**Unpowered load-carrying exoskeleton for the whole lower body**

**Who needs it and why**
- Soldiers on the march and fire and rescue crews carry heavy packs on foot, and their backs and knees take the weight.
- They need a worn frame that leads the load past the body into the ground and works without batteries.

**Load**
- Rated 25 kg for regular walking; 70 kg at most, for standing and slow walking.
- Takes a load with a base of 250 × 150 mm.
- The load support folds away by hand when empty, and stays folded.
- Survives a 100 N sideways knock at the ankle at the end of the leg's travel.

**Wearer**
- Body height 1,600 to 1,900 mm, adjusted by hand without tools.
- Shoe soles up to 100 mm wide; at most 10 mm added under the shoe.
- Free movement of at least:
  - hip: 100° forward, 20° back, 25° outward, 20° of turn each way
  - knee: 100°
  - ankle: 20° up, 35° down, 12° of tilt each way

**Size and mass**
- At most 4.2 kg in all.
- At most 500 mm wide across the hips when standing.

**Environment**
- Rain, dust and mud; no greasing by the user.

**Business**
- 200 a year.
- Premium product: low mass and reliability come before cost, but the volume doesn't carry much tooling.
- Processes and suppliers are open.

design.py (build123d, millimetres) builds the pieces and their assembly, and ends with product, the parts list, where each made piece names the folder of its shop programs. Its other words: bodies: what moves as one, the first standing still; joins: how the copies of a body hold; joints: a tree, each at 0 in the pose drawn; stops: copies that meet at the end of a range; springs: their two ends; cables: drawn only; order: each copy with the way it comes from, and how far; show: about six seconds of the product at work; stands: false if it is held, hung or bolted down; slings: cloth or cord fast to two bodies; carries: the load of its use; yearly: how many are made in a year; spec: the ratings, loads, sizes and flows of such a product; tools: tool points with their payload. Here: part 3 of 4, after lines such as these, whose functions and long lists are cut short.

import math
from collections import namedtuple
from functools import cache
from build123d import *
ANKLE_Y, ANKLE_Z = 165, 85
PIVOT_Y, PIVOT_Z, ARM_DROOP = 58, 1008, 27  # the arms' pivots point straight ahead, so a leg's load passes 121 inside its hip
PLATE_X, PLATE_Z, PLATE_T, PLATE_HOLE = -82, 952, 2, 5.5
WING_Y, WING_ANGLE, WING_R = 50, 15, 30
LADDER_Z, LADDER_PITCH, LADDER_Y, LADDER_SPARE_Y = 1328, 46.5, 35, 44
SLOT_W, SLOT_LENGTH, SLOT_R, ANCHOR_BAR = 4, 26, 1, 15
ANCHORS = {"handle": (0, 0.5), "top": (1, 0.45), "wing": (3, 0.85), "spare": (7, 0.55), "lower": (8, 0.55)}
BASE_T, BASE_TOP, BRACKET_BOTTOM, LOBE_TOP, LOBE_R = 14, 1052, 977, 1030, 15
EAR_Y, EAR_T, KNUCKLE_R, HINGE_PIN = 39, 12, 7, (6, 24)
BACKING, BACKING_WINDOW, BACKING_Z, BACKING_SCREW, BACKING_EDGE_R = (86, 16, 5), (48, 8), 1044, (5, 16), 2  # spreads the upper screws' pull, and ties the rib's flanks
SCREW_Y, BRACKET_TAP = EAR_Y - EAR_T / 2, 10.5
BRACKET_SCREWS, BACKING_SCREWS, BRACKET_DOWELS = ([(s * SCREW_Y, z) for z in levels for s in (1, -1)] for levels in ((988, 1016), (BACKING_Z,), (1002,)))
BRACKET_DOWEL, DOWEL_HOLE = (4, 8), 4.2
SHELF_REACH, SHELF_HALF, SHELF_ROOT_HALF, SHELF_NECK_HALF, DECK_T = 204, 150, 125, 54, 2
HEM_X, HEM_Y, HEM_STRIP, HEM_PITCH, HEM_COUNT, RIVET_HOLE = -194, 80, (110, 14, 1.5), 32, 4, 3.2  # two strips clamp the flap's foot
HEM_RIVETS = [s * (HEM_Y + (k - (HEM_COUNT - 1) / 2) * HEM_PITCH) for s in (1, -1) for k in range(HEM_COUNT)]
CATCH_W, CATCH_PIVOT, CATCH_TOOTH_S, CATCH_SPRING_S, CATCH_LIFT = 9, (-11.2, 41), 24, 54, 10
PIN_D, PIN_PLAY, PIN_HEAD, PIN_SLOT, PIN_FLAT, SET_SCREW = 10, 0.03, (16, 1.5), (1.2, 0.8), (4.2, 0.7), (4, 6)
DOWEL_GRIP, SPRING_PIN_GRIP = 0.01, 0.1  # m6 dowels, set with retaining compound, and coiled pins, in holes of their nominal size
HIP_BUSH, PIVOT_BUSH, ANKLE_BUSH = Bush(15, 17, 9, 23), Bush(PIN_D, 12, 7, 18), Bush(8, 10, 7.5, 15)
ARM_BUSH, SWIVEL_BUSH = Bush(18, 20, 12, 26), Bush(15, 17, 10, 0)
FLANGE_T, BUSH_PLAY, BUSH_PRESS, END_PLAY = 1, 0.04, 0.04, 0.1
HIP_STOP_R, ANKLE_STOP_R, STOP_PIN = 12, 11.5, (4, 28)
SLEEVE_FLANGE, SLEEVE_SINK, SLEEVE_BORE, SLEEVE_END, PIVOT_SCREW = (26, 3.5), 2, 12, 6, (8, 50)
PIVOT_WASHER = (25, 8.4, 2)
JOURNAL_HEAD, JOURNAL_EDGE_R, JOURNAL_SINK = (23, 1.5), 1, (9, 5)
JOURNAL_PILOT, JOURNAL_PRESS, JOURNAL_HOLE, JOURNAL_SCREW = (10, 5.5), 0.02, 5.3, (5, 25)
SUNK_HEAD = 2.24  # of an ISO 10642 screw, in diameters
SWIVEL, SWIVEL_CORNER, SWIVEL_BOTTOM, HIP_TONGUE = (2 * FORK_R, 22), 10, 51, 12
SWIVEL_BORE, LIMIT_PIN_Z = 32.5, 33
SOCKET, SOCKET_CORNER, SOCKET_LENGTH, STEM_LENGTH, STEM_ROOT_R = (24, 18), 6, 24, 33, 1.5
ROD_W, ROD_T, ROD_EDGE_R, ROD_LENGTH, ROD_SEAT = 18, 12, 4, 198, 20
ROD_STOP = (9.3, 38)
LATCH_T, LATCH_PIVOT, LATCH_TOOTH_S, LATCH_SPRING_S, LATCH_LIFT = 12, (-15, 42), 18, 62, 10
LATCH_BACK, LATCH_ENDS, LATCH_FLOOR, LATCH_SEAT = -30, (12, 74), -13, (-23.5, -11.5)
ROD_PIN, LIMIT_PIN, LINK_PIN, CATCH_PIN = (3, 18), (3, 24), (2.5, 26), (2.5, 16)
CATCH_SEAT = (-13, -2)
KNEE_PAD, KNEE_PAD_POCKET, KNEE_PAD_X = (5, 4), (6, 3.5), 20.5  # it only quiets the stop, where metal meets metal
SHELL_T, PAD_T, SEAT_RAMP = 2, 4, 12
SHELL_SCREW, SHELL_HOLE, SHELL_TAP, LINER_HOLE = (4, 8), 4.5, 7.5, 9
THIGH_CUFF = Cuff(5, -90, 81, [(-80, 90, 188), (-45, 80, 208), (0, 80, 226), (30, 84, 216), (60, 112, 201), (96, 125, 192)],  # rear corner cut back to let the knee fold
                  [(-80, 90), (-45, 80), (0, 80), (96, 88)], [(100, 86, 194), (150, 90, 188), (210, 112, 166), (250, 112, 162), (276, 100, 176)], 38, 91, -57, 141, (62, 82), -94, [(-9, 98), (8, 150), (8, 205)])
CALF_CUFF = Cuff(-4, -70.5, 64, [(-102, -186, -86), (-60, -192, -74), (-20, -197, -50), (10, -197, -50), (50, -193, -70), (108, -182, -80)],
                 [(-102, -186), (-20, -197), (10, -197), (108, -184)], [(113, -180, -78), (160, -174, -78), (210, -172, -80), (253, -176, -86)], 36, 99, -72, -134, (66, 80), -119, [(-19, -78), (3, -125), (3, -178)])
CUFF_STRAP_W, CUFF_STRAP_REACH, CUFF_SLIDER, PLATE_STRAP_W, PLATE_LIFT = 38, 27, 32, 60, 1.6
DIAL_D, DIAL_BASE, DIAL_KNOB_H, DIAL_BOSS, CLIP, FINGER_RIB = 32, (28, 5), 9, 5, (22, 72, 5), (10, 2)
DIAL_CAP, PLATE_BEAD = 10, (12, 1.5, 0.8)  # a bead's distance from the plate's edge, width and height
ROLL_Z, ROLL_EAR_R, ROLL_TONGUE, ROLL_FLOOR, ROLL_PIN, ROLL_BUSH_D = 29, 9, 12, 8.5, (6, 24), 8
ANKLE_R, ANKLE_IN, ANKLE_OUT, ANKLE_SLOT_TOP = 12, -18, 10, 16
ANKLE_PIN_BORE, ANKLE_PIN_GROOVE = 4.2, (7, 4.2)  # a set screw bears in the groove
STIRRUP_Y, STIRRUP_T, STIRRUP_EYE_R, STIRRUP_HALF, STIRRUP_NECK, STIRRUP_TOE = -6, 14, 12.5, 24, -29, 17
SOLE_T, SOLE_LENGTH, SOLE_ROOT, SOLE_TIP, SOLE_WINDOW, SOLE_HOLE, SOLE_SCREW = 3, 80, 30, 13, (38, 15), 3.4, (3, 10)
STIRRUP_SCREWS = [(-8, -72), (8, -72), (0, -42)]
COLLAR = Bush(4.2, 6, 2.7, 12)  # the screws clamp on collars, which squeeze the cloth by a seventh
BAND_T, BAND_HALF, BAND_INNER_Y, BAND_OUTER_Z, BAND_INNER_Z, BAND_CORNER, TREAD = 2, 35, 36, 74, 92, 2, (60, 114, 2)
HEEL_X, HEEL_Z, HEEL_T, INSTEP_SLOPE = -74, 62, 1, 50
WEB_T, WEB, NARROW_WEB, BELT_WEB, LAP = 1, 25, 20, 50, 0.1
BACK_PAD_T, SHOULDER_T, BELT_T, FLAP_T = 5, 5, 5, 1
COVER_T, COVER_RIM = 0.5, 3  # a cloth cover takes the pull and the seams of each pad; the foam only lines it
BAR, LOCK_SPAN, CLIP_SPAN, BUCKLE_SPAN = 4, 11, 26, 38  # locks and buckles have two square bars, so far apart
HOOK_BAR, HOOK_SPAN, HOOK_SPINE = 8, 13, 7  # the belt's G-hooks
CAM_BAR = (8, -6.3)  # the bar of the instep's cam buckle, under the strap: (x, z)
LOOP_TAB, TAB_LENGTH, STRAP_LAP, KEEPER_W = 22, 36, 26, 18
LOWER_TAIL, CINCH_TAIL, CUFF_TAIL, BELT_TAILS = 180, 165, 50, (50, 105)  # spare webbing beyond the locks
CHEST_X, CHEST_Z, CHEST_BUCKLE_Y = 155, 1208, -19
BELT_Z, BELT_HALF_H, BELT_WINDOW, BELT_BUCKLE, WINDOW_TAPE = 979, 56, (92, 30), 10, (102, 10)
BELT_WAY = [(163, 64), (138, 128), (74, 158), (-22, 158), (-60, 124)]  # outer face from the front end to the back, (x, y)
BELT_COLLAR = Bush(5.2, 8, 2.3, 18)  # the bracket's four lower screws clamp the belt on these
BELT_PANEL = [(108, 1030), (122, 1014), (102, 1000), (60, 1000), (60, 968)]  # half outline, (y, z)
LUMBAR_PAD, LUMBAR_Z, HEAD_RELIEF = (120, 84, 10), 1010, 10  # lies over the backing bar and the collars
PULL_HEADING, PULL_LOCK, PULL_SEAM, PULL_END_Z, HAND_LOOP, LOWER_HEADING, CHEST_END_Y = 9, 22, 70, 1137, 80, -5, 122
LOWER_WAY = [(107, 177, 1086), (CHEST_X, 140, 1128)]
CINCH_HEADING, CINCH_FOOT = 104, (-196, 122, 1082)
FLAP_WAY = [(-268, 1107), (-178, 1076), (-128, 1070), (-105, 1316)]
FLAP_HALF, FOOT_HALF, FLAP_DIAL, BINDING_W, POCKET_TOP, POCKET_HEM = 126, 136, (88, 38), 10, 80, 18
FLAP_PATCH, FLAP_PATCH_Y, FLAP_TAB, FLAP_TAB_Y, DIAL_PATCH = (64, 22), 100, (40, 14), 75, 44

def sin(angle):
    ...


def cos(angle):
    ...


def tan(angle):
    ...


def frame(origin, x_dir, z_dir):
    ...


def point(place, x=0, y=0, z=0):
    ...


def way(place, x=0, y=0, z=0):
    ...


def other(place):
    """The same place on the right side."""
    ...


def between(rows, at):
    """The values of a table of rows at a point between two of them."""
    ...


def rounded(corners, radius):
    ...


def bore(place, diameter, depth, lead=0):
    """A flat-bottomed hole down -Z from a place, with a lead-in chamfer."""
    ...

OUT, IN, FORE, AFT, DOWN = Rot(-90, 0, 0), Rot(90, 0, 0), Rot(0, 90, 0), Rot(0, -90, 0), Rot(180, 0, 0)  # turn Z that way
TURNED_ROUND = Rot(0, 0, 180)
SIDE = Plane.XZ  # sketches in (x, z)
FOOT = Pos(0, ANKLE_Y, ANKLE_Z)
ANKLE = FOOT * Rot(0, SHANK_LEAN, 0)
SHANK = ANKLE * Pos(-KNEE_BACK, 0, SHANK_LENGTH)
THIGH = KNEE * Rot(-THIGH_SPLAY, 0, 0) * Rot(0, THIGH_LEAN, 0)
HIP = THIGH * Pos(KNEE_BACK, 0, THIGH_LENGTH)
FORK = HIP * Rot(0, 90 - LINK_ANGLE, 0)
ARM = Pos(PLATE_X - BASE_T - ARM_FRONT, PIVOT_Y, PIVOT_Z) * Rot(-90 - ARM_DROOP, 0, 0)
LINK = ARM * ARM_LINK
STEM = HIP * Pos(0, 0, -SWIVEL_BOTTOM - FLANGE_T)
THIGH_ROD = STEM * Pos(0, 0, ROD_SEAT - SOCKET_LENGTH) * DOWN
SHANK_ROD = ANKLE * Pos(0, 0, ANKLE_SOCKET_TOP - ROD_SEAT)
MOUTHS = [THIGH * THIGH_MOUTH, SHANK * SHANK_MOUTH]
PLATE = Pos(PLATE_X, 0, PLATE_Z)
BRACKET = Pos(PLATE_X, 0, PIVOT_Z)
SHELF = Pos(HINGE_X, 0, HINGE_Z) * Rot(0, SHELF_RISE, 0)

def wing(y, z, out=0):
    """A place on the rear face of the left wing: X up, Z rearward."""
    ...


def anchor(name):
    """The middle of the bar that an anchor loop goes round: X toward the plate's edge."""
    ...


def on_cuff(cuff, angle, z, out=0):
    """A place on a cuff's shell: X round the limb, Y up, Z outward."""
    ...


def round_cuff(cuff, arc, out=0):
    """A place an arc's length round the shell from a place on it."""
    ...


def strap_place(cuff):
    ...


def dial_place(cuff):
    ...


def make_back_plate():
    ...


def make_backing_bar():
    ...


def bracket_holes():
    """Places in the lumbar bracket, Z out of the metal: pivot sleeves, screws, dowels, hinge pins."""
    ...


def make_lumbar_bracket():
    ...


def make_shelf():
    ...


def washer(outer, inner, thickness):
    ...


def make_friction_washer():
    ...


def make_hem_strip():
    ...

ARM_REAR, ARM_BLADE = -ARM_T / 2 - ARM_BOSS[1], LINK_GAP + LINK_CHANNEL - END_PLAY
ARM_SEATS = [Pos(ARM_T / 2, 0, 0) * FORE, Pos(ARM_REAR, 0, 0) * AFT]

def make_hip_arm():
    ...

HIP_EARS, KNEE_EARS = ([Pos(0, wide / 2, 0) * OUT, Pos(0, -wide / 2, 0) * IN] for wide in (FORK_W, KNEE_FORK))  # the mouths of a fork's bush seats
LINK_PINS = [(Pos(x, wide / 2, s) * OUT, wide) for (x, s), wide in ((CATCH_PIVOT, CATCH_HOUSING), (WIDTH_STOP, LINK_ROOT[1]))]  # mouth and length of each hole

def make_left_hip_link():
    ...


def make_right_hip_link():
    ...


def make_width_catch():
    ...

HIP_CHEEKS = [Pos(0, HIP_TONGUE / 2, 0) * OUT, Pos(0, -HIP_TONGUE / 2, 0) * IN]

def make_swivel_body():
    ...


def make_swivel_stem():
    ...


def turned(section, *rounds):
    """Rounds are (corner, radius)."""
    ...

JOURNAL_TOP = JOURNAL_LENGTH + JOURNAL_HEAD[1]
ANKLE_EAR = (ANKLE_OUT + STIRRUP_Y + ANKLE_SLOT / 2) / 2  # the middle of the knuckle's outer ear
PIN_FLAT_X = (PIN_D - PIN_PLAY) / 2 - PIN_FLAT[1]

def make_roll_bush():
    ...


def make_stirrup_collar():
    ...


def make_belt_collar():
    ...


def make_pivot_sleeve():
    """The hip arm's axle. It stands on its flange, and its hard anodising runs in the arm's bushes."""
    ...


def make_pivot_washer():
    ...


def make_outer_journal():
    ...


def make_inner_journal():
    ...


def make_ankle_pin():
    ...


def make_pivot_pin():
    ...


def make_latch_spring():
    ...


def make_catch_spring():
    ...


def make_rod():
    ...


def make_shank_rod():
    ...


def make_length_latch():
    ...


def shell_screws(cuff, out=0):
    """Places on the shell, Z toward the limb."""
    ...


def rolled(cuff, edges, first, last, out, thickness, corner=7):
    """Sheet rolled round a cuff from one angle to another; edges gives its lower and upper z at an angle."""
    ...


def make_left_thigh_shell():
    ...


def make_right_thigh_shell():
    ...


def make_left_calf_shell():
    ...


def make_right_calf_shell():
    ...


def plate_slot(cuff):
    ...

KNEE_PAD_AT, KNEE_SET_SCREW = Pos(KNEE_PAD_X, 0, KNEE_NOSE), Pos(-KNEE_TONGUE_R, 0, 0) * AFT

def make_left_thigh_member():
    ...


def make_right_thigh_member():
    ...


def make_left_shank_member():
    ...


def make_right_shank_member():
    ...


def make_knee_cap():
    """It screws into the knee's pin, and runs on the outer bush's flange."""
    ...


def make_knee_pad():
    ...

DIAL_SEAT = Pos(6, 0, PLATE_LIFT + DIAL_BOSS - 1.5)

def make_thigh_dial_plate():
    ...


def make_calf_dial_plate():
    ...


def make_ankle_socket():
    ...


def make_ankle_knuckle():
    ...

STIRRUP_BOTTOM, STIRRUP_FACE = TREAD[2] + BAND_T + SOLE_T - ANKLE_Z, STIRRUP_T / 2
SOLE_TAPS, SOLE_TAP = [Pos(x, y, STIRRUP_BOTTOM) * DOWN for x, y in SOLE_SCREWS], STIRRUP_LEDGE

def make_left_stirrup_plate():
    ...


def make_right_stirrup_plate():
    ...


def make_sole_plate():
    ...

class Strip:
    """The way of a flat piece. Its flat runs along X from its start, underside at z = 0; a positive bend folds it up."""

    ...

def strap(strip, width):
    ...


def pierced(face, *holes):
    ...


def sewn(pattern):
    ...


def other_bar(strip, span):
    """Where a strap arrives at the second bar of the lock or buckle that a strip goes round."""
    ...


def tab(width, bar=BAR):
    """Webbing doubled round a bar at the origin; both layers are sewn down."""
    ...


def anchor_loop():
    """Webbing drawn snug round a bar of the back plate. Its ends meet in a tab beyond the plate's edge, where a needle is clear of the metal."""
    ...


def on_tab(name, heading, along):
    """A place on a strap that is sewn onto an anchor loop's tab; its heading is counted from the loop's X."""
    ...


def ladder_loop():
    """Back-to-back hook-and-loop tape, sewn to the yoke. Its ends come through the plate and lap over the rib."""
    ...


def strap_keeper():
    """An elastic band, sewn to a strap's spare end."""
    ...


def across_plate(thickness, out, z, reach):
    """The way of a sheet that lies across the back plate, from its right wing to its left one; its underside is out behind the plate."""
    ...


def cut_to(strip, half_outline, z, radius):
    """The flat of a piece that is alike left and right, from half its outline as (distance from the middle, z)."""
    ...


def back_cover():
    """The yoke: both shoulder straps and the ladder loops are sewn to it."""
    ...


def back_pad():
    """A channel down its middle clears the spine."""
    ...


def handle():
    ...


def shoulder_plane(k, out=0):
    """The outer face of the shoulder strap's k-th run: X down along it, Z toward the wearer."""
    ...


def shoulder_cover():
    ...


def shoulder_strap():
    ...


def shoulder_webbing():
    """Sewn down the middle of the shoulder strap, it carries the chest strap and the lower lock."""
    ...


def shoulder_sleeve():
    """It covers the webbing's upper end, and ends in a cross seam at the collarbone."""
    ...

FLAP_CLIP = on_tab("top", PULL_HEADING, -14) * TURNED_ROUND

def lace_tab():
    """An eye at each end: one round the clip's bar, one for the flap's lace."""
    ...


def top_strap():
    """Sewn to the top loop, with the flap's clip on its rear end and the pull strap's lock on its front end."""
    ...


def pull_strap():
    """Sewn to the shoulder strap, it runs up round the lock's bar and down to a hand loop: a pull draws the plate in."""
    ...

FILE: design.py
@cache
def lower_strap():
    """From the plate's lower wing round the ribs to a ladder lock on the shoulder strap's end, and back to a keeper."""
    strip = Strip(on_tab("lower", LOWER_HEADING, -12), WEB_T)
    strip.via(point(strip.start, 36), *LOWER_WAY, radius=7).land(shoulder_plane(2, WEB_T) * DOWN, 10)
    return strap(strip.run(13).round_bar(LOWER_TAIL), WEB)


@cache
def lock_tab():
    return tab(WEB)


def chest_half(side):
    strip = Strip(frame((CHEST_X + WEB_T, side * CHEST_END_Y, CHEST_Z), (0, -side, 0), (1, 0, 0)), WEB_T)
    return strip.run(CHEST_END_Y - side * CHEST_BUCKLE_Y - BUCKLE_SPAN / 2).round_bar(26)


@cache
def short_chest_strap():
    return strap(chest_half(-1), NARROW_WEB)


@cache
def long_chest_strap():
    return strap(chest_half(1).bend(-180, WEB_T, -45).run(135), NARROW_WEB)


def screw_holes(strip, flat, d):
    """Where the bracket's screws pass through a layer of the belt."""
    return [Pos(*strip.in_flat(flat, (PLATE_X, y, z))) * Face(Wire.make_circle(d / 2)) for y, z in BRACKET_SCREWS]


@cache
def belt_panel():
    """Coated belting, sewn all over to the belt's back. It spreads the load of the four collars; its ears show in the plate's lowest windows."""
    strip = across_plate(WEB_T, -PLATE_T, BELT_Z, 130)
    return strip, pierced(cut_to(strip, BELT_PANEL, BELT_Z, 3), *screw_holes(strip, 1, BELT_COLLAR.outer + 0.2))


def belt_flat(strip, rim, hole):
    end, window, high = strip.x / 2 - rim, (strip.spans[1][1] + strip.spans[2][0]) / 2, BELT_HALF_H - rim
    flat = cut_to(strip, [(end - 85, BELT_Z + high), (end, BELT_Z + high - 38), (end, BELT_Z - high + 16), (end - 75, BELT_Z - high)], BELT_Z, 14)
    windows = [Pos(x, 0) * slot(*[side + 2 * rim for side in BELT_WINDOW]) for x in (window, strip.x - window)]
    return strip, pierced(flat, *windows, *screw_holes(strip, len(BELT_WAY), hole))


@cache
def belt_cover():
    back = wing(BELT_WAY[-1][1], 0, -PLATE_T - WEB_T).position
    half = [*BELT_WAY[:-1], (back.X, back.Y), (PLATE_X + PLATE_T + WEB_T, WING_Y - (PLATE_T + WEB_T) * tan(WING_ANGLE / 2))]
    points = [Vector(x, y, BELT_Z) for x, y in half] + [Vector(x, -y, BELT_Z) for x, y in reversed(half)]
    strip = Strip(frame(points[0], points[1] - points[0], Vector(0, 0, 1).cross(points[1] - points[0])), COVER_T)
    return belt_flat(strip.via(*points[1:], radius=40).to(points[-1]), COVER_RIM, BELT_COLLAR.outer + 0.2)


@cache
def waist_belt():
    return belt_flat(belt_cover()[0].lining(BELT_T), 0, BELT_COLLAR.flange + 1)


def slot(length, width):
    with BuildSketch() as shape:
        SlotOverall(length, width)
    return shape.sketch


def patch(place, size, radius):
    """A flat, round-cornered piece centred on a place: length, width and thickness."""
    with BuildSketch() as shape:
        RectangleRounded(*size[:2], radius)
    return Strip(place, size[2]), shape.face()


@cache
def lumbar_pad():
    strip, flat = patch(frame((PLATE_X + PLATE_T + WEB_T + COVER_T + BELT_T, 0, LUMBAR_Z), (0, 0, 1), (1, 0, 0)), LUMBAR_PAD, 12)
    return strip, pierced(flat, *screw_holes(strip, 0, HEAD_RELIEF))


@cache
def window_tape():
    return patch(belt_cover()[0].here(1) * Pos(-WINDOW_TAPE[1], 0, 0) * DOWN * Rot(0, 0, 90), (*WINDOW_TAPE, WEB_T), 1)


def belt_end(along=0):
    """A place on the outside of the belt's left end: X toward the wearer's side."""
    (x1, y1), (x0, y0) = BELT_WAY[:2]
    return frame((x1, y1, BELT_Z - 11), (x0 - x1, y0 - y1, 0), (y0 - y1, x1 - x0, 0)) * Pos(along, 0, 0)


@cache
def belt_tab():
    return tab(BELT_WEB, HOOK_BAR)


@cache
def belt_webbing():
    """It is threaded through both buckles. The spare end on the right hangs down; a pull on it tightens the belt."""
    left, front = belt_end(BELT_BUCKLE), Pos(BELT_WAY[0][0] + 16, 0, 0) * FORE
    strip = Strip.from_bar(left * TURNED_ROUND, BELT_TAILS[0]).land(front, 20).land(other(left), 20).to(other(left).position)
    return strap(strip.round_bar(38).bend(-180, 3, -32).run(BELT_TAILS[1]), BELT_WEB)


def flap_plane(out=0):
    """The load flap's front face: X down from its top edge, Z rearward."""
    (x1, z1), (x0, z0) = FLAP_WAY[-2:]
    return frame((x0, 0, z0), (x1 - x0, 0, z1 - z0), (z1 - z0, 0, x0 - x1)) * Pos(0, 0, out)


FLAP_LENGTH = math.dist(*FLAP_WAY[-2:]) - 9


def flap_outline(inset=0):
    half = [(inset, FLAP_HALF - inset), (FLAP_LENGTH - 62, FLAP_HALF - inset), (FLAP_LENGTH - 26, FLAP_HALF - 24 - inset), (FLAP_LENGTH + inset, FLAP_HALF - 24 - inset)]
    return rounded(half + [(x, -y) for x, y in reversed(half)], 18 - inset)


@cache
def load_flap():
    return Strip(flap_plane(), FLAP_T), flap_outline()


def over_foot(strip):
    """Down the flap, and up onto the end of its foot: one seam goes through all layers."""
    strip.to(point(flap_plane(), FLAP_LENGTH - 30)).bend(25, WEB_T)
    return strip.land(flap_plane(2 * FLAP_T), WEB_T).to(point(flap_plane(), FLAP_LENGTH - 4))


@cache
def flap_binding():
    return over_foot(Strip(flap_plane(FLAP_T), WEB_T)), pierced(flap_outline(), flap_outline(BINDING_W))


@cache
def flap_pocket():
    """Its hem is turned over, and reaches from binding to binding; an oval rubbing patch hangs from each end, and a small one from each lower corner."""
    strip = Strip(flap_plane(FLAP_T + 4 * WEB_T) * Pos(POCKET_TOP + POCKET_HEM, 0, 0) * Rot(0, 180, 0), WEB_T)
    over_foot(strip.run(POCKET_HEM).bend(180, WEB_T))
    wide, hem = FLAP_HALF - BINDING_W - 0.5, strip.spans[1][0] + POCKET_HEM
    half = [(0, wide), (hem, wide), (hem, 84), (strip.x - 82, 84), (strip.x - 64, 62), (strip.x, 62)]
    patches = [Pos(hem + FLAP_PATCH[0] / 2 - 2, s * FLAP_PATCH_Y) * slot(*FLAP_PATCH) for s in (1, -1)]
    patches += [Pos(half[-2][0], s * FLAP_TAB_Y) * slot(*FLAP_TAB) for s in (1, -1)]
    return strip, rounded(half + [(x, -y) for x, y in reversed(half)], 4).fuse(*patches).face()

@cache
def flap_foot():
    """Clamped to the shelf's tip under the hem strips, it wraps the load and carries the flap."""
    strip = Strip(SHELF * Pos(1 - SHELF_REACH, 0, KNUCKLE_R), FLAP_T)
    strip.via(point(strip.start, 20), *[(x, 0, z) for x, z in FLAP_WAY[:3]], radius=5).land(flap_plane(FLAP_T), 5).run(24)
    half = [(0, FOOT_HALF), (strip.spans[2][1] + 24, FOOT_HALF), (strip.spans[3][1] - 4, FLAP_HALF - 26), (strip.x, FLAP_HALF - 26)]
    flat = rounded(half + [(x, -y) for x, y in reversed(half)], 3)
    return strip, pierced(flat, *[Pos(HEM_X + SHELF_REACH - 1, y) * Face(Wire.make_circle(RIVET_HOLE / 2)) for y in HEM_RIVETS])


@cache
def foot_binding():
    """Tape on the side edges of the flap's foot, where it rises behind the load."""
    foot = flap_foot()[0]
    first, last = foot.spans[1]
    return patch(foot.here(1, 0.5) * Pos(0, FOOT_HALF - BINDING_W / 2, FLAP_T), (last - first, BINDING_W, WEB_T), 1)


@cache
def wing_strap():
    strip = Strip(on_tab("wing", CINCH_HEADING, -12), WEB_T)
    return strap(strip.via(point(strip.start, 34), CINCH_FOOT, radius=6).run(30).round_bar(18), WEB)


@cache
def cinch_strap():
    """Its spare end is folded back into a stop, which doesn't pass the buckle."""
    down = Strip(wing_strap()[0].bar * Pos(BUCKLE_SPAN, 0, 0), WEB_T).land(flap_foot()[0].here(2) * Pos(0, 0, FLAP_T), 5).run(TAB_LENGTH)
    return strap(down.backward().round_bar(CINCH_TAIL).bend(-195, 2.5).run(14), WEB)


def liner_span(cuff):
    return cuff.edges[0][0] - 2, cuff.edges[-1][0] + 2


def liner(cuff):
    with BuildPart() as pad:
        add(rolled(cuff, lambda angle: (between(cuff.liner, angle)[0] - 2, between(cuff.edges, angle)[1] + 3), *liner_span(cuff), -SHELL_T, PAD_T, 5))
        add([bore(place, LINER_HOLE, 3 * PAD_T) for place in shell_screws(cuff, -SHELL_T - 2 * PAD_T)], mode=Mode.SUBTRACT)
    return pad.part


def band_span(cuff, rim=0):
    return cuff.band[0][0] + math.degrees(rim / cuff.radius), cuff.band[-1][0] - math.degrees(rim / cuff.radius)


def band(cuff):
    return rolled(cuff, lambda angle: between(cuff.band, angle), *band_span(cuff), -SHELL_T, PAD_T, 5)


def band_cover(cuff):
    edges = [(angle, low + COVER_RIM, high - COVER_RIM) for angle, low, high in cuff.band]
    return rolled(cuff, lambda angle: between(edges, angle), *band_span(cuff, COVER_RIM), COVER_T - SHELL_T, COVER_T, 4)


def through_shell(cuff, at, side, lift):
    """A strap that is glued inside the shell, turns round the edge of the slot at an arc's length, and lies on the shell toward side."""
    slot_place, under = round_cuff(cuff, at) * Rot(0, 0, 90 - 90 * side), -SHELL_T - WEB_T
    strip = Strip(round_cuff(cuff, at + side * STRAP_LAP, under) * Rot(0, 0, 90 + 90 * side), WEB_T)
    strip.land(slot_place * Pos(0, 0, under), 0.7 * cuff.radius).to(point(slot_place, SLOT_W / 2))
    return strip.bend(180, (SHELL_T + lift) / 2)


def cuff_lock(cuff):
    """The ladder lock on a cuff's band, seen from the strap's place."""
    return round_cuff(cuff, CUFF_SLIDER, COVER_T - SHELL_T) * Pos(-LOCK_SPAN / 2, 0, 0)


def cuff_strap(cuff):
    """It sets the cuff's size; the dial's lace takes up the rest."""
    strip = through_shell(cuff, -CUFF_STRAP_REACH, 1, 2 * LAP)
    strip.land(round_cuff(cuff, -6, WEB_T + LAP) * DOWN, 0.5 * cuff.radius).land(cuff_lock(cuff) * Pos(0, 0, WEB_T) * DOWN, 10).to(point(cuff_lock(cuff), WEB_T))
    strip.hook(-1, BAR + LAP, BAR - 2 * WEB_T).bend(-90, WEB_T).run(WEB_T).bend(90, WEB_T).land(round_cuff(cuff, -6, WEB_T + 2 * LAP), 10 + WEB_T + LAP)
    return strap(strip.run(CUFF_TAIL + point(cuff_lock(cuff).inverse(), *strip.here().position).X), CUFF_STRAP_W)


def cuff_tab(cuff):
    strip = Strip(round_cuff(cuff, CUFF_SLIDER + LOCK_SPAN / 2 + TAB_LENGTH, COVER_T - SHELL_T) * TURNED_ROUND, WEB_T)
    return strap(strip.land(cuff_lock(cuff), 0.45 * cuff.radius).to(point(cuff_lock(cuff), LOCK_SPAN)).round_bar(TAB_LENGTH), CUFF_STRAP_W)


@cache
def thigh_tab():
    return cuff_tab(THIGH_CUFF)


@cache
def calf_tab():
    return cuff_tab(CALF_CUFF)


@cache
def thigh_strap():
    return cuff_strap(THIGH_CUFF)


@cache
def calf_strap():
    return cuff_strap(CALF_CUFF)


def plate_strap(cuff):
    strip = through_shell(cuff, plate_slot(cuff), -1, PLATE_LIFT - WEB_T)
    for arc in (plate_slot(cuff) - 16, plate_slot(cuff) - 30):
        strip.land(round_cuff(cuff, arc, PLATE_LIFT) * DOWN, 40)
    return strap(strip.run(4), PLATE_STRAP_W)


@cache
def thigh_plate_strap():
    return plate_strap(THIGH_CUFF)


@cache
def calf_plate_strap():
    return plate_strap(CALF_CUFF)


BAND_OUTER_Y = ANKLE_Y + STIRRUP_Y + STIRRUP_FACE + BAND_T


@cache
def stirrup():
    """Coated belting under the sole, on a rubber tread; the sole plate lies in it."""
    strip = Strip(frame((0, BAND_OUTER_Y, BAND_OUTER_Z), (0, 0, -1), (0, -1, 0)), BAND_T)
    strip.corner(BAND_OUTER_Z - TREAD[2], 90, BAND_CORNER, 0).via((0, BAND_INNER_Y, TREAD[2]), (0, BAND_INNER_Y, BAND_INNER_Z), radius=12).to((0, BAND_INNER_Y, BAND_INNER_Z))
    half = [(0, BAND_HALF + 8), (50, BAND_HALF), (strip.x - 60, BAND_HALF), (strip.x - 18, BAND_HALF + 8), (strip.x, 14)]
    flat = rounded(half + [(x, -y) for x, y in reversed(half)], 5)
    holes = [Pos(*strip.in_flat(0, (x, BAND_OUTER_Y, ANKLE_Z + z))) * Face(Wire.make_circle(COLLAR.outer / 2 + 0.1)) for x, z in STIRRUP_SCREWS]
    return strip, pierced(flat, *holes, Pos(BAND_OUTER_Z - ANKLE_Z, 0) * Face(Wire.make_circle(ANKLE_R + 7)))


@cache
def stirrup_tread():
    return patch(Pos(0, BAND_OUTER_Y - BAND_T - TREAD[1] / 2, 0), TREAD, 5)


@cache
def heel_strap():
    strip = Strip(frame((-18, BAND_OUTER_Y, HEEL_Z), (-1, 0, 0), (0, 1, 0)), HEEL_T)
    strip.via((HEEL_X, BAND_OUTER_Y, HEEL_Z), (HEEL_X, BAND_INNER_Y, HEEL_Z), (-18, BAND_INNER_Y, HEEL_Z), radius=38).to((-18, BAND_INNER_Y, HEEL_Z))
    end = strip.x / 2
    return strip, cut_to(strip, [(end, HEEL_Z + 11), (end, HEEL_Z - 44), (end - 13, HEEL_Z - 17)], HEEL_Z, 4)


def instep(y, along):
    return Vector(18 + along * cos(INSTEP_SLOPE), y, 44 + along * sin(INSTEP_SLOPE))


@cache
def instep_strap():
    strip = Strip(frame(instep(BAND_INNER_Y, 0), instep(0, 1) - instep(0, 0), (0, -1, 0)), WEB_T)
    strip.via(instep(BAND_INNER_Y, 48), instep(72, 92), instep(118, 92), instep(BAND_OUTER_Y + 8, 44), instep(BAND_OUTER_Y + 16, -38), radius=22)
    strip.lock = strip.here(3, 0.45)
    return strap(strip.to(instep(BAND_OUTER_Y + 16, -38)), NARROW_WEB)


@cache
def instep_tab():
    strip = Strip(frame(instep(BAND_OUTER_Y, 0), instep(0, 1) - instep(0, 0), (0, 1, 0)), WEB_T)
    bar = instep_strap()[0].lock * Pos(CAM_BAR[0], 0, CAM_BAR[1])
    return strap(strip.land(bar, 6).to(bar.position).round_bar(20), NARROW_WEB)


def make_anchor_loop():
    return sewn(anchor_loop())


def make_ladder_loop():
    return sewn(ladder_loop())


def make_strap_keeper():
    return sewn(strap_keeper())


def make_back_cover():
    return sewn(back_cover())


def make_back_pad():
    return sewn(back_pad())


def make_handle():
    return sewn(handle())


@cache
def make_left_shoulder_cover():
    return sewn(shoulder_cover())


def make_right_shoulder_cover():
    return mirror(make_left_shoulder_cover(), Plane.XZ)


@cache
def make_left_shoulder_strap():
    return sewn(shoulder_strap())


def make_right_shoulder_strap():
    return mirror(make_left_shoulder_strap(), Plane.XZ)


@cache
def make_left_shoulder_webbing():
    return sewn(shoulder_webbing())


def make_right_shoulder_webbing():
    return mirror(make_left_shoulder_webbing(), Plane.XZ)


@cache
def make_left_shoulder_sleeve():
    return sewn(shoulder_sleeve())


def make_right_shoulder_sleeve():
    return mirror(make_left_shoulder_sleeve(), Plane.XZ)


@cache
def make_left_top_strap():
    return sewn(top_strap())


def make_right_top_strap():
    return mirror(make_left_top_strap(), Plane.XZ)


@cache
def make_left_pull_strap():
    return sewn(pull_strap())


def make_right_pull_strap():
    return mirror(make_left_pull_strap(), Plane.XZ)


@cache
def make_left_lower_strap():
    return sewn(lower_strap())


def make_right_lower_strap():
    return mirror(make_left_lower_strap(), Plane.XZ)


def make_lock_tab():
    return sewn(lock_tab())


def make_short_chest_strap():
    return sewn(short_chest_strap())


def make_long_chest_strap():
    return sewn(long_chest_strap())


def make_belt_panel():
    return sewn(belt_panel())


def make_belt_cover():
    return sewn(belt_cover())


def make_waist_belt():
    return sewn(waist_belt())


def make_lumbar_pad():
    return sewn(lumbar_pad())


def make_window_tape():
    return sewn(window_tape())


def make_belt_tab():
    return sewn(belt_tab())


def make_belt_webbing():
    return sewn(belt_webbing())


def make_lace_tab():
    return sewn(lace_tab())


def make_load_flap():
    return sewn(load_flap())


def make_flap_binding():
    return sewn(flap_binding())


def make_flap_pocket():
    return sewn(flap_pocket())


def make_dial_patch():
    return washer(DIAL_PATCH, DIAL_BASE[0] + 1, WEB_T)


def make_foot_binding():
    return sewn(foot_binding())


def make_flap_foot():
    return sewn(flap_foot())


@cache
def make_left_wing_strap():
    return sewn(wing_strap())


def make_right_wing_strap():
    return mirror(make_left_wing_strap(), Plane.XZ)


@cache
def make_left_cinch_strap():
    return sewn(cinch_strap())


def make_right_cinch_strap():
    return mirror(make_left_cinch_strap(), Plane.XZ)


@cache
def make_left_thigh_liner():
    return liner(THIGH_CUFF)


def make_right_thigh_liner():
    return mirror(make_left_thigh_liner(), Plane.XZ)


@cache
def make_left_calf_liner():
    return liner(CALF_CUFF)


def make_right_calf_liner():
    return mirror(make_left_calf_liner(), Plane.XZ)


@cache
def make_left_thigh_band():
    return band(THIGH_CUFF)


def make_right_thigh_band():
    return mirror(make_left_thigh_band(), Plane.XZ)


@cache
def make_left_calf_band():
    return band(CALF_CUFF)


def make_right_calf_band():
    return mirror(make_left_calf_band(), Plane.XZ)


@cache
def make_left_thigh_band_cover():
    return band_cover(THIGH_CUFF)


def make_right_thigh_band_cover():
    return mirror(make_left_thigh_band_cover(), Plane.XZ)


@cache
def make_left_calf_band_cover():
    return band_cover(CALF_CUFF)


def make_right_calf_band_cover():
    return mirror(make_left_calf_band_cover(), Plane.XZ)


def make_thigh_tab():
    return sewn(thigh_tab())


def make_calf_tab():
    return sewn(calf_tab())


def make_thigh_strap():
    return sewn(thigh_strap())


def make_calf_strap():
    return sewn(calf_strap())


def make_thigh_plate_strap():
    return sewn(thigh_plate_strap())


def make_calf_plate_strap():
    return sewn(calf_plate_strap())


def make_stirrup():
    return sewn(stirrup())


def make_stirrup_tread():
    return sewn(stirrup_tread())


def make_heel_strap():
    return sewn(heel_strap())


def make_instep_strap():
    return sewn(instep_strap())


def make_instep_tab():
    return sewn(instep_tab())


# ---- Bought pieces
BUTTON_HEADS = {4: (7.6, 2.2, 2.5), 5: (9.5, 2.75, 3), 8: (14, 4.4, 5)}  # ISO 7380: across, high, key


def make_screw(d, length):
    across, high, key = BUTTON_HEADS[d]
    with BuildPart() as screw:
        with BuildSketch(SIDE):
            with BuildLine():
                Polyline((across / 5, high), (0, high), (0, -length), (0.39 * d, -length), (d / 2, 0.12 * d - length), (d / 2, 0), (across / 2, 0), (across / 2, 0.15 * high))
                SagittaArc((across / 5, high), (across / 2, 0.15 * high), 0.12 * high)
            make_face()
        revolve(axis=Axis.Z)
        with BuildSketch(Plane.XY.offset(high)):
            RegularPolygon(key / 2, 6, major_radius=False)
        extrude(amount=-0.6 * high, mode=Mode.SUBTRACT)
    return screw.part


def make_dowel(d, length):
    with BuildPart() as dowel:  # ISO 2338
        Cylinder((d + DOWEL_GRIP) / 2, length, align=(Align.CENTER, Align.CENTER, Align.MIN))
        chamfer(dowel.edges().filter_by(GeomType.CIRCLE), d / 10)
    return dowel.part


def make_sunk_screw(d, length):
    r, head = d / 2, SUNK_HEAD * d / 2  # ISO 10642
    with BuildPart() as screw:
        add(turned([(0, 0), (0, -length), (0.8 * r, -length), (r, 0.2 * r - length), (r, r - head), (head, 0)]))
        with BuildSketch():
            RegularPolygon((d + 1) / 4, 6, major_radius=False)
        extrude(amount=-0.44 * d, mode=Mode.SUBTRACT)
    return screw.part


def make_cap_screw(d, length):
    r, head = d / 2, 0.85 * d  # ISO 4762
    with BuildPart() as screw:
        add(turned([(0, d), (0, -length), (0.76 * r, -length), (r, 0.24 * r - length), (r, 0), (head, 0), (head, 0.9 * d), (0.9 * head, d)]))
        with BuildSketch(Plane.XY.offset(d)):
            RegularPolygon(0.8 * r, 6, major_radius=False)
        extrude(amount=-r, mode=Mode.SUBTRACT)
    return screw.part


def make_spring_pin(d, length):
    r, wall = (d + SPRING_PIN_GRIP) / 2, d / 5  # ISO 8750, as fitted
    return turned([(r - wall, 0), (r - 0.2, 0), (r, 0.5), (r, length - 0.5), (r - 0.2, length), (r - wall, length)])


def make_rivet(grip):
    with BuildPart() as rivet:
        with BuildSketch(SIDE):
            with BuildLine():
                Polyline((2.6, 0), (1.5, 0), (1.5, -grip), (2.6, -grip))
                TangentArc((0, -grip - 1.8), (2.6, -grip), tangent=(1, 0))
                TangentArc((0, 1.8), (2.6, 0), tangent=(1, 0))
                Line((0, 1.8), (0, -grip - 1.8))
            make_face()
        revolve(axis=Axis.Z)
    return rivet.part


def make_set_screw():
    d, length = SET_SCREW  # ISO 4026
    with BuildPart() as screw:
        add(turned([(0, 0), (0, -length), (0.39 * d, -length), (d / 2, 0.12 * d - length), (d / 2, 0)]))
        with BuildSketch():
            RegularPolygon(d / 4, 6, major_radius=False)
        extrude(amount=-2.3, mode=Mode.SUBTRACT)
    return screw.part


def make_lined_bush(bush):
    """A wrapped bush as fitted, ISO 3547. It stands down from its flange's underside; the flange is rolled over a radius."""
    inner, r, top = (bush.bore + BUSH_PLAY) / 2, (bush.outer + BUSH_PRESS) / 2, FLANGE_T * bool(bush.flange)
    flange = [(bush.flange / 2, 0), (bush.flange / 2, top)] if bush.flange else []
    with BuildPart() as piece:
        with BuildSketch(SIDE) as section:
            Polygon((inner, top), (inner, top - bush.length), (r - 0.3, top - bush.length), (r, top + 0.7 - bush.length), (r, 0), *flange, align=None)
            if flange:
                fillet(section.vertices().sort_by_distance((inner, top))[0], STEM_ROOT_R + 0.2)
        revolve(axis=Axis.Z)
    return piece.part


def bar_sections(*spots):
    with BuildSketch(SIDE) as bars:
        with Locations(*[(x, z + WEB_T + (BAR + LAP) / 2) for x, z in spots]):
            RectangleRounded(BAR, BAR + LAP, WEB_T)
    return bars.sketch


def make_lock(web, span=LOCK_SPAN, lip=7):
    """Ladder lock: the strap goes round the bar at the origin, and the lip nips its free end."""
    high, first, last = BAR + 2 * WEB_T, -3.2 - lip, span + 3.5
    with BuildPart() as lock:
        with BuildSketch(SIDE):
            with Locations(((first + last) / 2, high / 2)):
                RectangleRounded(last - first, high, 2)
        extrude(amount=web / 2 + 3.5, both=True)
        with Locations((0, 0, high / 2)):
            Box(4 * span, web + 1.2, high, mode=Mode.SUBTRACT)
        extrude(bar_sections((0, 0), (span, 0)), web / 2 + 1, both=True)
        if lip:
            with BuildSketch(SIDE):
                with Locations((first + 0.5, 2 * WEB_T)):
                    RectangleRounded(lip - 0.5, 3, 1, align=Align.MIN)
            extrude(amount=web / 2 + 1, both=True)
    return lock.part


def make_g_hook(web):
    """A ladder lock whose wide second bar is open at one end; a deep spine carries the pull round the other."""
    high, rail = BAR + 2 * WEB_T, web / 2 + 0.6
    with BuildPart() as hook:
        add(make_lock(web, HOOK_SPAN + (HOOK_BAR - BAR) / 2))
        with BuildSketch(SIDE):
            with Locations((HOOK_SPAN, WEB_T + (BAR + LAP) / 2)):
                RectangleRounded(HOOK_BAR, BAR + LAP, WEB_T)
        extrude(amount=rail, both=True)
        with BuildSketch():
            with Locations((-HOOK_SPINE, -rail)):
                RectangleRounded(HOOK_SPINE + HOOK_SPAN + HOOK_BAR / 2 + 1.5, HOOK_SPINE, 2.5, align=(Align.MIN, Align.MAX))
        extrude(amount=high)
        with Locations((HOOK_SPAN - HOOK_BAR / 2 - 2, web / 2, 0)):
            Box(2.5, 8, 2 * high, mode=Mode.SUBTRACT)
    return hook.part


def make_buckle(web, span=BUCKLE_SPAN, lip=4):
    """Side-release buckle, shut: a lock's two bars, with the catch between them."""
    high = BAR + 2 * WEB_T
    with BuildPart() as buckle:
        add(make_lock(web, span, lip))
        with Locations((span / 2, 0, high / 2)):
            Box(span - 8, web + 2, high)
        with BuildSketch():
            with Locations((span / 2, web / 2 + 8), (span / 2, -web / 2 - 8)):
                Ellipse(span / 3.2, 8)
        extrude(amount=high, mode=Mode.SUBTRACT)
        with Locations((span / 2, 0, high)):
            Box(span / 2.4, 7, 2, mode=Mode.SUBTRACT)
    return buckle.part


def make_cam_buckle(web):
    """The strap runs straight through, and a sprung, toothed cam presses it on the anvil."""
    with BuildPart() as buckle:
        with BuildSketch(SIDE):
            with Locations((-1.5, -1)):
                RectangleRounded(27, 10, 3.5)
        extrude(amount=web / 2 + 3, both=True)
        Box(40, web + 1.2, 20, mode=Mode.SUBTRACT)
        extrude(bar_sections(CAM_BAR), web / 2 + 1, both=True)
        with BuildSketch(SIDE):
            with Locations((-8, -1.25)):
                RectangleRounded(11, 2.5, 1)
            Polygon((-13, 3.5), (-12, 0.8 * WEB_T), (-7, 0.8 * WEB_T), (-5, 2), (8, 2), (8, 3.5), align=None)
        extrude(amount=web / 2 + 1, both=True)
    return buckle.part


def make_dial_base():
    r, h = DIAL_BASE[0] / 2, DIAL_BASE[1]
    return turned([(0, 0), (r, 0), (r, 1), (r - 2, h), (4, h), (4, h + 4), (0, h + 4)])


def make_dial_knob():
    with BuildPart() as knob:
        Cylinder(DIAL_D / 2, DIAL_KNOB_H, align=(Align.CENTER, Align.CENTER, Align.MIN))
        fillet(knob.edges().sort_by(Axis.Z)[-1], 2.5)
        with PolarLocations(DIAL_D / 2 + 1.2, 16):
            Cylinder(2, 2 * DIAL_KNOB_H, mode=Mode.SUBTRACT)
        with Locations((0, 0, DIAL_KNOB_H)):
            Cylinder(DIAL_D / 2 - 6, 1.2, mode=Mode.SUBTRACT)
        add(turned([(0, 5), (DIAL_CAP / 2, 5), (DIAL_CAP / 2, DIAL_KNOB_H + 0.6), (0, DIAL_KNOB_H + 0.6)], ((DIAL_CAP / 2, DIAL_KNOB_H + 0.6), 1)))
        Cylinder(4.05, 8, mode=Mode.SUBTRACT)
    return knob.part


def make_lace_clip():
    wide, long, t = CLIP
    with BuildPart() as clip:
        extrude(rounded([(wide / 2, long / 2), (-wide / 2, long / 2 - 12), (-wide / 2, 12 - long / 2), (wide / 2, -long / 2)], 4), t)
        with Locations((1, CLIP_POST, t), (1, -CLIP_POST, t)):
            Cone(7.5, 6, 3, align=(Align.CENTER, Align.CENTER, Align.MIN))
    return clip.part


CLIP_POST = 17
CUFFS = [(THIGH, THIGH_CUFF), (SHANK, CALF_CUFF)]
CLIPS = [link * on_cuff(cuff, cuff.clip_angle, sum(between(cuff.band, cuff.clip_angle + 360)) / 2, COVER_T - SHELL_T) for link, cuff in CUFFS]
DIALS = [link * dial_place(cuff) * DIAL_SEAT for link, cuff in CUFFS] + [flap_plane(FLAP_T) * Pos(FLAP_DIAL[1], FLAP_DIAL[0] * way(flap_plane(), y=1).Y, 0)]
KNEE_PIN = SHANK * Rot(0, 180, 0)  # turned so that its flat faces the set screw
ANKLE_PIVOT = FOOT * Pos(0, STIRRUP_Y, 0)
COLLARS = [Pos(x, BAND_OUTER_Y - BAND_T + COLLAR.length - FLANGE_T, ANKLE_Z + z) * OUT for x, z in STIRRUP_SCREWS]
ARM_WASHER = ARM * Pos(ARM_REAR - FLANGE_T - END_PLAY, 0, 0) * AFT
PIN_END, PIN_HEAD_AT = (ear * Pos(0, 0, FLANGE_T + END_PLAY / 2) for ear in KNEE_EARS)
BELT_COLLARS = [Pos(PLATE_X + PLATE_T + BELT_COLLAR.length - FLANGE_T, y, z) * FORE for y, z in BRACKET_SCREWS]


def pair(piece, *places, spin=Location()):
    """Left and right copies at each place: odd numbers are on the left."""
    return [copy for place in places for copy in (place * piece, other(place) * spin * piece)]


def start(pattern):
    return pattern()[0].start


if __name__ == "__main__":
    assembly = Compound(children=[
        PLATE * make_back_plate(),  # Back plate-1
        BRACKET * make_lumbar_bracket(),  # Lumbar bracket-1
        *[place * make_belt_collar() for place in BELT_COLLARS],  # Belt collar
        *[place * Pos(0, 0, FLANGE_T) * make_screw(5, 12) for place in BELT_COLLARS],  # Bracket screw
        frame((PLATE_X + PLATE_T, 0, BACKING_Z), (0, 1, 0), (1, 0, 0)) * make_backing_bar(),  # Backing bar-1
        *[Pos(PLATE_X + PLATE_T + BACKING[2], y, z) * FORE * make_sunk_screw(*BACKING_SCREW) for y, z in BACKING_SCREWS],  # Backing screw
        *[Pos(PLATE_X + PLATE_T, y, z) * AFT * make_dowel(*BRACKET_DOWEL) for y, z in BRACKET_DOWELS],  # Bracket dowel
        SHELF * make_shelf(),  # Shelf-1
        *pair(make_friction_washer(), SHELF * Pos(0, EAR_Y, 0) * OUT),  # Friction washer
        *pair(make_dowel(*HINGE_PIN), SHELF * Pos(0, SHELF_NECK_HALF, 0) * IN),  # Shelf pin
        *pair(make_hip_arm(), ARM),  # Hip arm
        *pair(make_lined_bush(ARM_BUSH), *[ARM * seat for seat in ARM_SEATS]),  # Arm bush
        *pair(make_pivot_sleeve(), Pos(PLATE_X - BASE_T + SLEEVE_SINK, PIVOT_Y, PIVOT_Z) * AFT),  # Pivot sleeve
        *pair(make_pivot_washer(), ARM_WASHER),  # Pivot washer
        *pair(make_screw(*PIVOT_SCREW), ARM_WASHER * Pos(0, 0, PIVOT_WASHER[2])),  # Pivot screw
        LINK * make_left_hip_link(),  # Left hip link-1
        other(LINK) * make_right_hip_link(),  # Right hip link-1
        *pair(make_width_catch(), LINK),  # Width catch
        *pair(make_catch_spring(), LINK * Pos(CATCH_SEAT[0], 0, CATCH_SPRING_S) * FORE),  # Catch spring
        *pair(make_spring_pin(*CATCH_PIN), LINK * LINK_PINS[0][0] * DOWN),  # Catch pin
        *pair(make_spring_pin(*LINK_PIN), LINK * LINK_PINS[1][0] * DOWN),  # Link pin
        *pair(make_swivel_body(), HIP),  # Swivel body
        *pair(make_lined_bush(SWIVEL_BUSH), HIP * Pos(0, 0, SWIVEL_BORE - SWIVEL_BUSH.length - SWIVEL_BOTTOM) * DOWN),  # Swivel bush
        *pair(make_swivel_stem(), STEM),  # Swivel stem
        *pair(make_spring_pin(*LIMIT_PIN), HIP * Pos(-LIMIT_PIN[1] / 2, 0, -LIMIT_PIN_Z) * FORE),  # Limit pin
        *pair(make_dowel(*STOP_PIN), FORK * Pos(-HIP_STOP_R, -STOP_PIN[1] / 2, 0) * OUT, ANKLE * Pos(0, ANKLE_IN, ANKLE_STOP_R) * OUT),  # Stop pin
        *pair(make_lined_bush(HIP_BUSH), *[HIP * ear for ear in HIP_EARS], HIP * Pos(0, 0, -SWIVEL_BOTTOM) * DOWN),  # Hip bush
        *pair(make_outer_journal(), HIP * HIP_CHEEKS[0]),  # Outer journal
        *pair(make_inner_journal(), HIP * HIP_CHEEKS[1]),  # Inner journal
        *pair(make_cap_screw(*JOURNAL_SCREW), HIP * HIP_CHEEKS[0] * Pos(0, 0, JOURNAL_TOP - JOURNAL_SINK[1])),  # Journal screw
        *pair(make_lined_bush(PIVOT_BUSH), *[SHANK * ear for ear in KNEE_EARS]),  # Pivot bush
        *pair(make_pivot_pin(), KNEE_PIN * PIN_HEAD_AT),  # Pivot pin
        *pair(make_set_screw(), KNEE_PIN * Pos(PIN_FLAT_X + SET_SCREW[1], 0, 0) * FORE, ANKLE * Pos(0, ANKLE_EAR, -ANKLE_PIN_GROOVE[0] / 2 - SET_SCREW[1]) * DOWN),  # Set screw
        *pair(make_rod(), THIGH_ROD),  # Rod
        *pair(make_shank_rod(), SHANK_ROD),  # Shank rod
        *pair(make_spring_pin(*ROD_PIN), *[rod * Pos(0, -ROD_PIN[1] / 2, ROD_SEAT / 2) * OUT for rod in (THIGH_ROD, SHANK_ROD)]),  # Rod pin
        THIGH * make_left_thigh_member(),  # Left thigh member-1
        other(THIGH) * make_right_thigh_member(),  # Right thigh member-1
        SHANK * make_left_shank_member(),  # Left shank member-1
        other(SHANK) * make_right_shank_member(),  # Right shank member-1
        THIGH * make_left_thigh_shell(),  # Left thigh shell-1
        other(THIGH) * make_right_thigh_shell(),  # Right thigh shell-1
        SHANK * make_left_calf_shell(),  # Left calf shell-1
        other(SHANK) * make_right_calf_shell(),  # Right calf shell-1
        *pair(make_screw(*SHELL_SCREW), *[link * place for link, cuff in CUFFS for place in shell_screws(cuff, -SHELL_T - 0.1)]),  # Shell screw
        *pair(make_length_latch(), *MOUTHS),  # Length latch
        *pair(make_latch_spring(), *[mouth * Pos(LATCH_SEAT[0], 0, LATCH_SPRING_S) * FORE for mouth in MOUTHS]),  # Latch spring
        *pair(make_spring_pin(*ROD_PIN), *[mouth * Pos(x, -ROD_PIN[1] / 2, s) * OUT for x, s in (LATCH_PIVOT, ROD_STOP) for mouth in MOUTHS]),  # Member pin
        *pair(make_knee_pad(), SHANK * KNEE_PAD_AT * Pos(0, 0, -KNEE_PAD_POCKET[1])),  # Knee stop pad
        *pair(make_knee_cap(), SHANK * PIN_END),  # Knee cap
        *pair(make_ankle_socket(), ANKLE),  # Ankle socket
        *pair(make_roll_bush(), ANKLE * Pos(ROLL_TONGUE / 2, 0, ROLL_Z) * FORE),  # Roll bush
        *pair(make_dowel(*ROLL_PIN), ANKLE * Pos(-ANKLE_R, 0, ROLL_Z) * FORE),  # Roll pin
        *pair(make_ankle_knuckle(), ANKLE, spin=TURNED_ROUND),  # Ankle knuckle
        *pair(make_ankle_pin(), ANKLE * Pos(0, ANKLE_IN, 0) * OUT),  # Ankle pin
        *pair(make_lined_bush(ANKLE_BUSH), *[ANKLE_PIVOT * Pos(0, s * STIRRUP_T / 2, 0) * turn for s, turn in ((1, OUT), (-1, IN))]),  # Ankle bush
        ANKLE_PIVOT * make_left_stirrup_plate(),  # Left stirrup plate-1
        other(ANKLE_PIVOT) * make_right_stirrup_plate(),  # Right stirrup plate-1
        *pair(make_sole_plate(), ANKLE_PIVOT * Pos(0, 0, STIRRUP_BOTTOM) * DOWN, spin=TURNED_ROUND),  # Sole plate

        *pair(make_sunk_screw(*SOLE_SCREW), *[ANKLE_PIVOT * place * Pos(0, 0, SOLE_T) for place in SOLE_TAPS]),  # Sole screw
        *pair(make_stirrup_tread(), start(stirrup_tread)),  # Stirrup tread
        *pair(make_stirrup(), start(stirrup)),  # Stirrup
        *pair(make_stirrup_collar(), *COLLARS),  # Stirrup collar
        *pair(make_screw(4, 8), *[place * Pos(0, 0, FLANGE_T) for place in COLLARS]),  # Stirrup screw
        start(heel_strap) * make_heel_strap(),  # Heel strap-1
        Pos(0, -BAND_OUTER_Y - BAND_INNER_Y, 0) * start(heel_strap) * make_heel_strap(),  # Heel strap-2
        *pair(make_instep_strap(), start(instep_strap)),  # Instep strap
        *pair(make_instep_tab(), start(instep_tab)),  # Instep tab
        *pair(make_cam_buckle(NARROW_WEB), instep_strap()[0].lock),  # Instep lock
        THIGH * make_left_thigh_liner(),  # Left thigh liner-1
        other(THIGH) * make_right_thigh_liner(),  # Right thigh liner-1
        SHANK * make_left_calf_liner(),  # Left calf liner-1
        other(SHANK) * make_right_calf_liner(),  # Right calf liner-1
        THIGH * make_left_thigh_band(),  # Left thigh band-1
        other(THIGH) * make_right_thigh_band(),  # Right thigh band-1
        SHANK * make_left_calf_band(),  # Left calf band-1
        other(SHANK) * make_right_calf_band(),  # Right calf band-1
        *pair(make_thigh_strap(), THIGH * strap_place(THIGH_CUFF) * start(thigh_strap)),  # Thigh strap
        *pair(make_calf_strap(), SHANK * strap_place(CALF_CUFF) * start(calf_strap)),  # Calf strap
        THIGH * make_left_thigh_band_cover(),  # Left thigh band cover-1
        other(THIGH) * make_right_thigh_band_cover(),  # Right thigh band cover-1
        SHANK * make_left_calf_band_cover(),  # Left calf band cover-1
        other(SHANK) * make_right_calf_band_cover(),  # Right calf band cover-1
        *pair(make_thigh_tab(), THIGH * strap_place(THIGH_CUFF) * start(thigh_tab)),  # Thigh tab
        *pair(make_calf_tab(), SHANK * strap_place(CALF_CUFF) * start(calf_tab)),  # Calf tab
        *pair(make_lock(CUFF_STRAP_W), *[link * strap_place(cuff) * cuff_lock(cuff) for link, cuff in CUFFS]),  # Cuff slider
        *pair(make_thigh_plate_strap(), THIGH * dial_place(THIGH_CUFF) * start(thigh_plate_strap)),  # Thigh plate strap
        *pair(make_calf_plate_strap(), SHANK * dial_place(CALF_CUFF) * start(calf_plate_strap)),  # Calf plate strap
        *pair(make_thigh_dial_plate(), THIGH * dial_place(THIGH_CUFF)),  # Thigh dial plate
        *pair(make_calf_dial_plate(), SHANK * dial_place(CALF_CUFF)),  # Calf dial plate
        *pair(make_dial_base(), *DIALS),  # Dial base
        *pair(make_dial_knob(), *[place * Pos(0, 0, DIAL_BASE[1] + END_PLAY) for place in DIALS]),  # Dial knob
        *pair(make_lace_clip(), *CLIPS),  # Lace clip
        *pair(make_anchor_loop(), *[anchor(name) * start(anchor_loop) for name in ANCHORS]),  # Anchor loop
        *[Pos(0, 0, LADDER_Z + k * LADDER_PITCH) * start(ladder_loop) * make_ladder_loop() for k in range(3)],  # Ladder loop
        start(back_cover) * make_back_cover(),  # Back cover-1
        start(back_pad) * make_back_pad(),  # Back pad-1
        start(handle) * make_handle(),  # Handle-1
        start(shoulder_strap) * make_left_shoulder_strap(),  # Left shoulder strap-1
        other(start(shoulder_strap)) * make_right_shoulder_strap(),  # Right shoulder strap-1
        start(shoulder_cover) * make_left_shoulder_cover(),  # Left shoulder cover-1
        other(start(shoulder_cover)) * make_right_shoulder_cover(),  # Right shoulder cover-1
        start(shoulder_webbing) * make_left_shoulder_webbing(),  # Left shoulder webbing-1
        other(start(shoulder_webbing)) * make_right_shoulder_webbing(),  # Right shoulder webbing-1
        start(shoulder_sleeve) * make_left_shoulder_sleeve(),  # Left shoulder sleeve-1
        other(start(shoulder_sleeve)) * make_right_shoulder_sleeve(),  # Right shoulder sleeve-1
        start(top_strap) * make_left_top_strap(),  # Left top strap-1
        other(start(top_strap)) * make_right_top_strap(),  # Right top strap-1
        start(pull_strap) * make_left_pull_strap(),  # Left pull strap-1
        other(start(pull_strap)) * make_right_pull_strap(),  # Right pull strap-1
        start(lower_strap) * make_left_lower_strap(),  # Left lower strap-1
        other(start(lower_strap)) * make_right_lower_strap(),  # Right lower strap-1
        *pair(make_lock(WEB), *[pattern()[0].bar for pattern in (pull_strap, lower_strap)]),  # Ladder lock
        *pair(make_lock_tab(), other_bar(lower_strap()[0], LOCK_SPAN) * start(lock_tab)),  # Lock tab
        *pair(make_strap_keeper(), lower_strap()[0].tail_end * Pos(KEEPER_W / 2, 0, 0) * start(strap_keeper)),  # Strap keeper
        start(short_chest_strap) * make_short_chest_strap(),  # Short chest strap-1
        start(long_chest_strap) * make_long_chest_strap(),  # Long chest strap-1
        long_chest_strap()[0].bar * make_buckle(NARROW_WEB),  # Chest buckle-1
        start(belt_panel) * make_belt_panel(),  # Belt panel-1
        start(belt_cover) * make_belt_cover(),  # Belt cover-1
        start(waist_belt) * make_waist_belt(),  # Waist belt-1
        start(belt_webbing) * make_belt_webbing(),  # Belt webbing-1
        start(lumbar_pad) * make_lumbar_pad(),  # Lumbar pad-1
        *pair(make_window_tape(), start(window_tape)),  # Window tape
        *pair(make_belt_tab(), belt_end(BELT_BUCKLE + HOOK_SPAN) * TURNED_ROUND * start(belt_tab)),  # Belt tab
        *pair(make_g_hook(BELT_WEB), belt_end(BELT_BUCKLE)),  # Belt buckle
        start(flap_foot) * make_flap_foot(),  # Flap foot-1
        *pair(make_hem_strip(), SHELF * Pos(HEM_X, HEM_Y, KNUCKLE_R + FLAP_T) * Rot(0, 0, 90)),  # Hem strip
        *[SHELF * Pos(HEM_X, y, KNUCKLE_R + FLAP_T + HEM_STRIP[2]) * make_rivet(DECK_T + FLAP_T + HEM_STRIP[2]) for y in HEM_RIVETS],  # Hem rivet
        start(load_flap) * make_load_flap(),  # Load flap-1
        start(flap_binding) * make_flap_binding(),  # Flap binding-1
        start(flap_pocket) * make_flap_pocket(),  # Flap pocket-1
        *pair(make_dial_patch(), DIALS[2]),  # Dial patch
        *pair(make_foot_binding(), start(foot_binding)),  # Foot binding
        start(wing_strap) * make_left_wing_strap(),  # Left wing strap-1
        other(start(wing_strap)) * make_right_wing_strap(),  # Right wing strap-1
        start(cinch_strap) * make_left_cinch_strap(),  # Left cinch strap-1
        other(start(cinch_strap)) * make_right_cinch_strap(),  # Right cinch strap-1
        *pair(make_buckle(WEB), cinch_strap()[0].bar),  # Cinch buckle
        *pair(make_buckle(WEB, CLIP_SPAN, 0), FLAP_CLIP),  # Flap clip
        *pair(make_lace_tab(), start(lace_tab)),  # Lace tab
    ])


# ---- The product
TAN, KHAKI, SAND, BLACK, CARBON = "#a58d60", "#a5805a", "#b39a78", "#1d1d1f", "#3d4044"
SIDES = [("left", "Left", 1, lambda place: place), ("right", "Right", 2, other)]


def made(material, finish, *names, **more):
    return {name: {"folder": name.lower().replace(" ", "_"), "material": material, "finish": finish, **more} for name in names}


def handed(*names):
    return [f"{side} {name}" for name in names for side in ("Left", "Right")]


def thread(d, pitch, place, length):
    return {"male": False, "d": d, "pitch": pitch, "from": point(place), "to": point(place, z=-length)}


def unit(name, colour, grams, material="acetal (POM)"):
    return {"bought": name, "finish": f"{colour} plastic", "material": material, "grams": grams}


def hardened(name):
    return {"bought": f"hardened {name}", "finish": "stainless steel", "material": "stainless steel 420"}


def coiled(pin):
    return hardened(f"coiled spring pin {pin[0]} x {pin[1]}, ISO 8750 C")


def lined(bush):
    size = f"{bush.bore} x {bush.outer} x {bush.length}"
    return {"bought": f"{'flanged ' * bool(bush.flange)}PTFE-lined plain bearing bush {size}, ISO 3547", "finish": "zinc steel", "material": "steel DC01"}


def copies(name, count):
    return [f"{name}-{k + 1}" for k in range(count)]


pieces = {
    **made("aluminium 6061-T6", f"{CARBON} paint", "Back plate"),  # pressed in temper T4, then aged
    **made("aluminium 7075-T6", f"{TAN} paint", "Lumbar bracket", threads=[thread(5, 0.8, p, BRACKET_TAP) for p in bracket_holes()[1]] + [thread(8, 1.25, p * Pos(0, 0, -SLEEVE_SINK), BASE_T - SLEEVE_SINK) for p in bracket_holes()[0]]),
    **made("aluminium 7075-T6", f"{TAN} paint", *handed("hip link", "thigh member", "shank member"), "Swivel body", "Swivel stem", "Outer journal", "Inner journal", "Knee cap"),
    **made("aluminium 7075-T6", f"{BLACK} paint", "Width catch", "Length latch", *handed("stirrup plate")),
    **made("aluminium 7075-T6", f"{BLACK} anodised aluminium", "Backing bar", "Hip arm", "Pivot sleeve", "Pivot washer", "Belt collar", "Stirrup collar", "Rod", "Shank rod", "Ankle socket", "Ankle knuckle", "Sole plate"),
    **made("aluminium 6061-T6", f"{TAN} paint", "Hem strip"),
    **made("PA6-GF30", f"{TAN} plastic", "Shelf"),
    **made("PC", f"{TAN} plastic", *handed("thigh shell", "calf shell")),
    **made("PA12", f"{TAN} plastic", "Thigh dial plate", "Calf dial plate"),
    **made("acetal (POM)", f"{BLACK} plastic", "Roll bush"),
    **made("alloy steel 42CrMo4", "nickel-plated steel", "Pivot pin", "Ankle pin"),
    **made("stainless steel 304", "stainless steel", "Catch spring", "Latch spring"),
    **made("rubber", "black rubber", "Knee stop pad", "Stirrup tread", "Friction washer"),
    **made("foam", f"{SAND} fabric", "Back pad", "Lumbar pad", *handed("thigh liner", "calf liner")),  # closed-cell sheet, sold with a knit face
    **made("foam", f"{KHAKI} fabric", "Waist belt", *handed("shoulder strap", "thigh band", "calf band")),
    **made("fabric", f"{SAND} fabric", "Flap foot", "Back cover", "Belt cover", *handed("shoulder cover", "shoulder sleeve", "thigh band cover", "calf band cover")),
    **made("fabric", f"{KHAKI} fabric", "Anchor loop", "Belt panel", "Handle", *handed("shoulder webbing", "top strap", "pull strap", "lower strap", "wing strap", "cinch strap"),
           "Lock tab", "Lace tab", "Strap keeper", "Short chest strap", "Long chest strap", "Belt webbing", "Belt tab", "Window tape", "Flap binding", "Foot binding", "Thigh strap", "Calf strap", "Thigh tab", "Calf tab"),
    **made("fabric", f"{KHAKI} hook-and-loop fabric", "Ladder loop"),
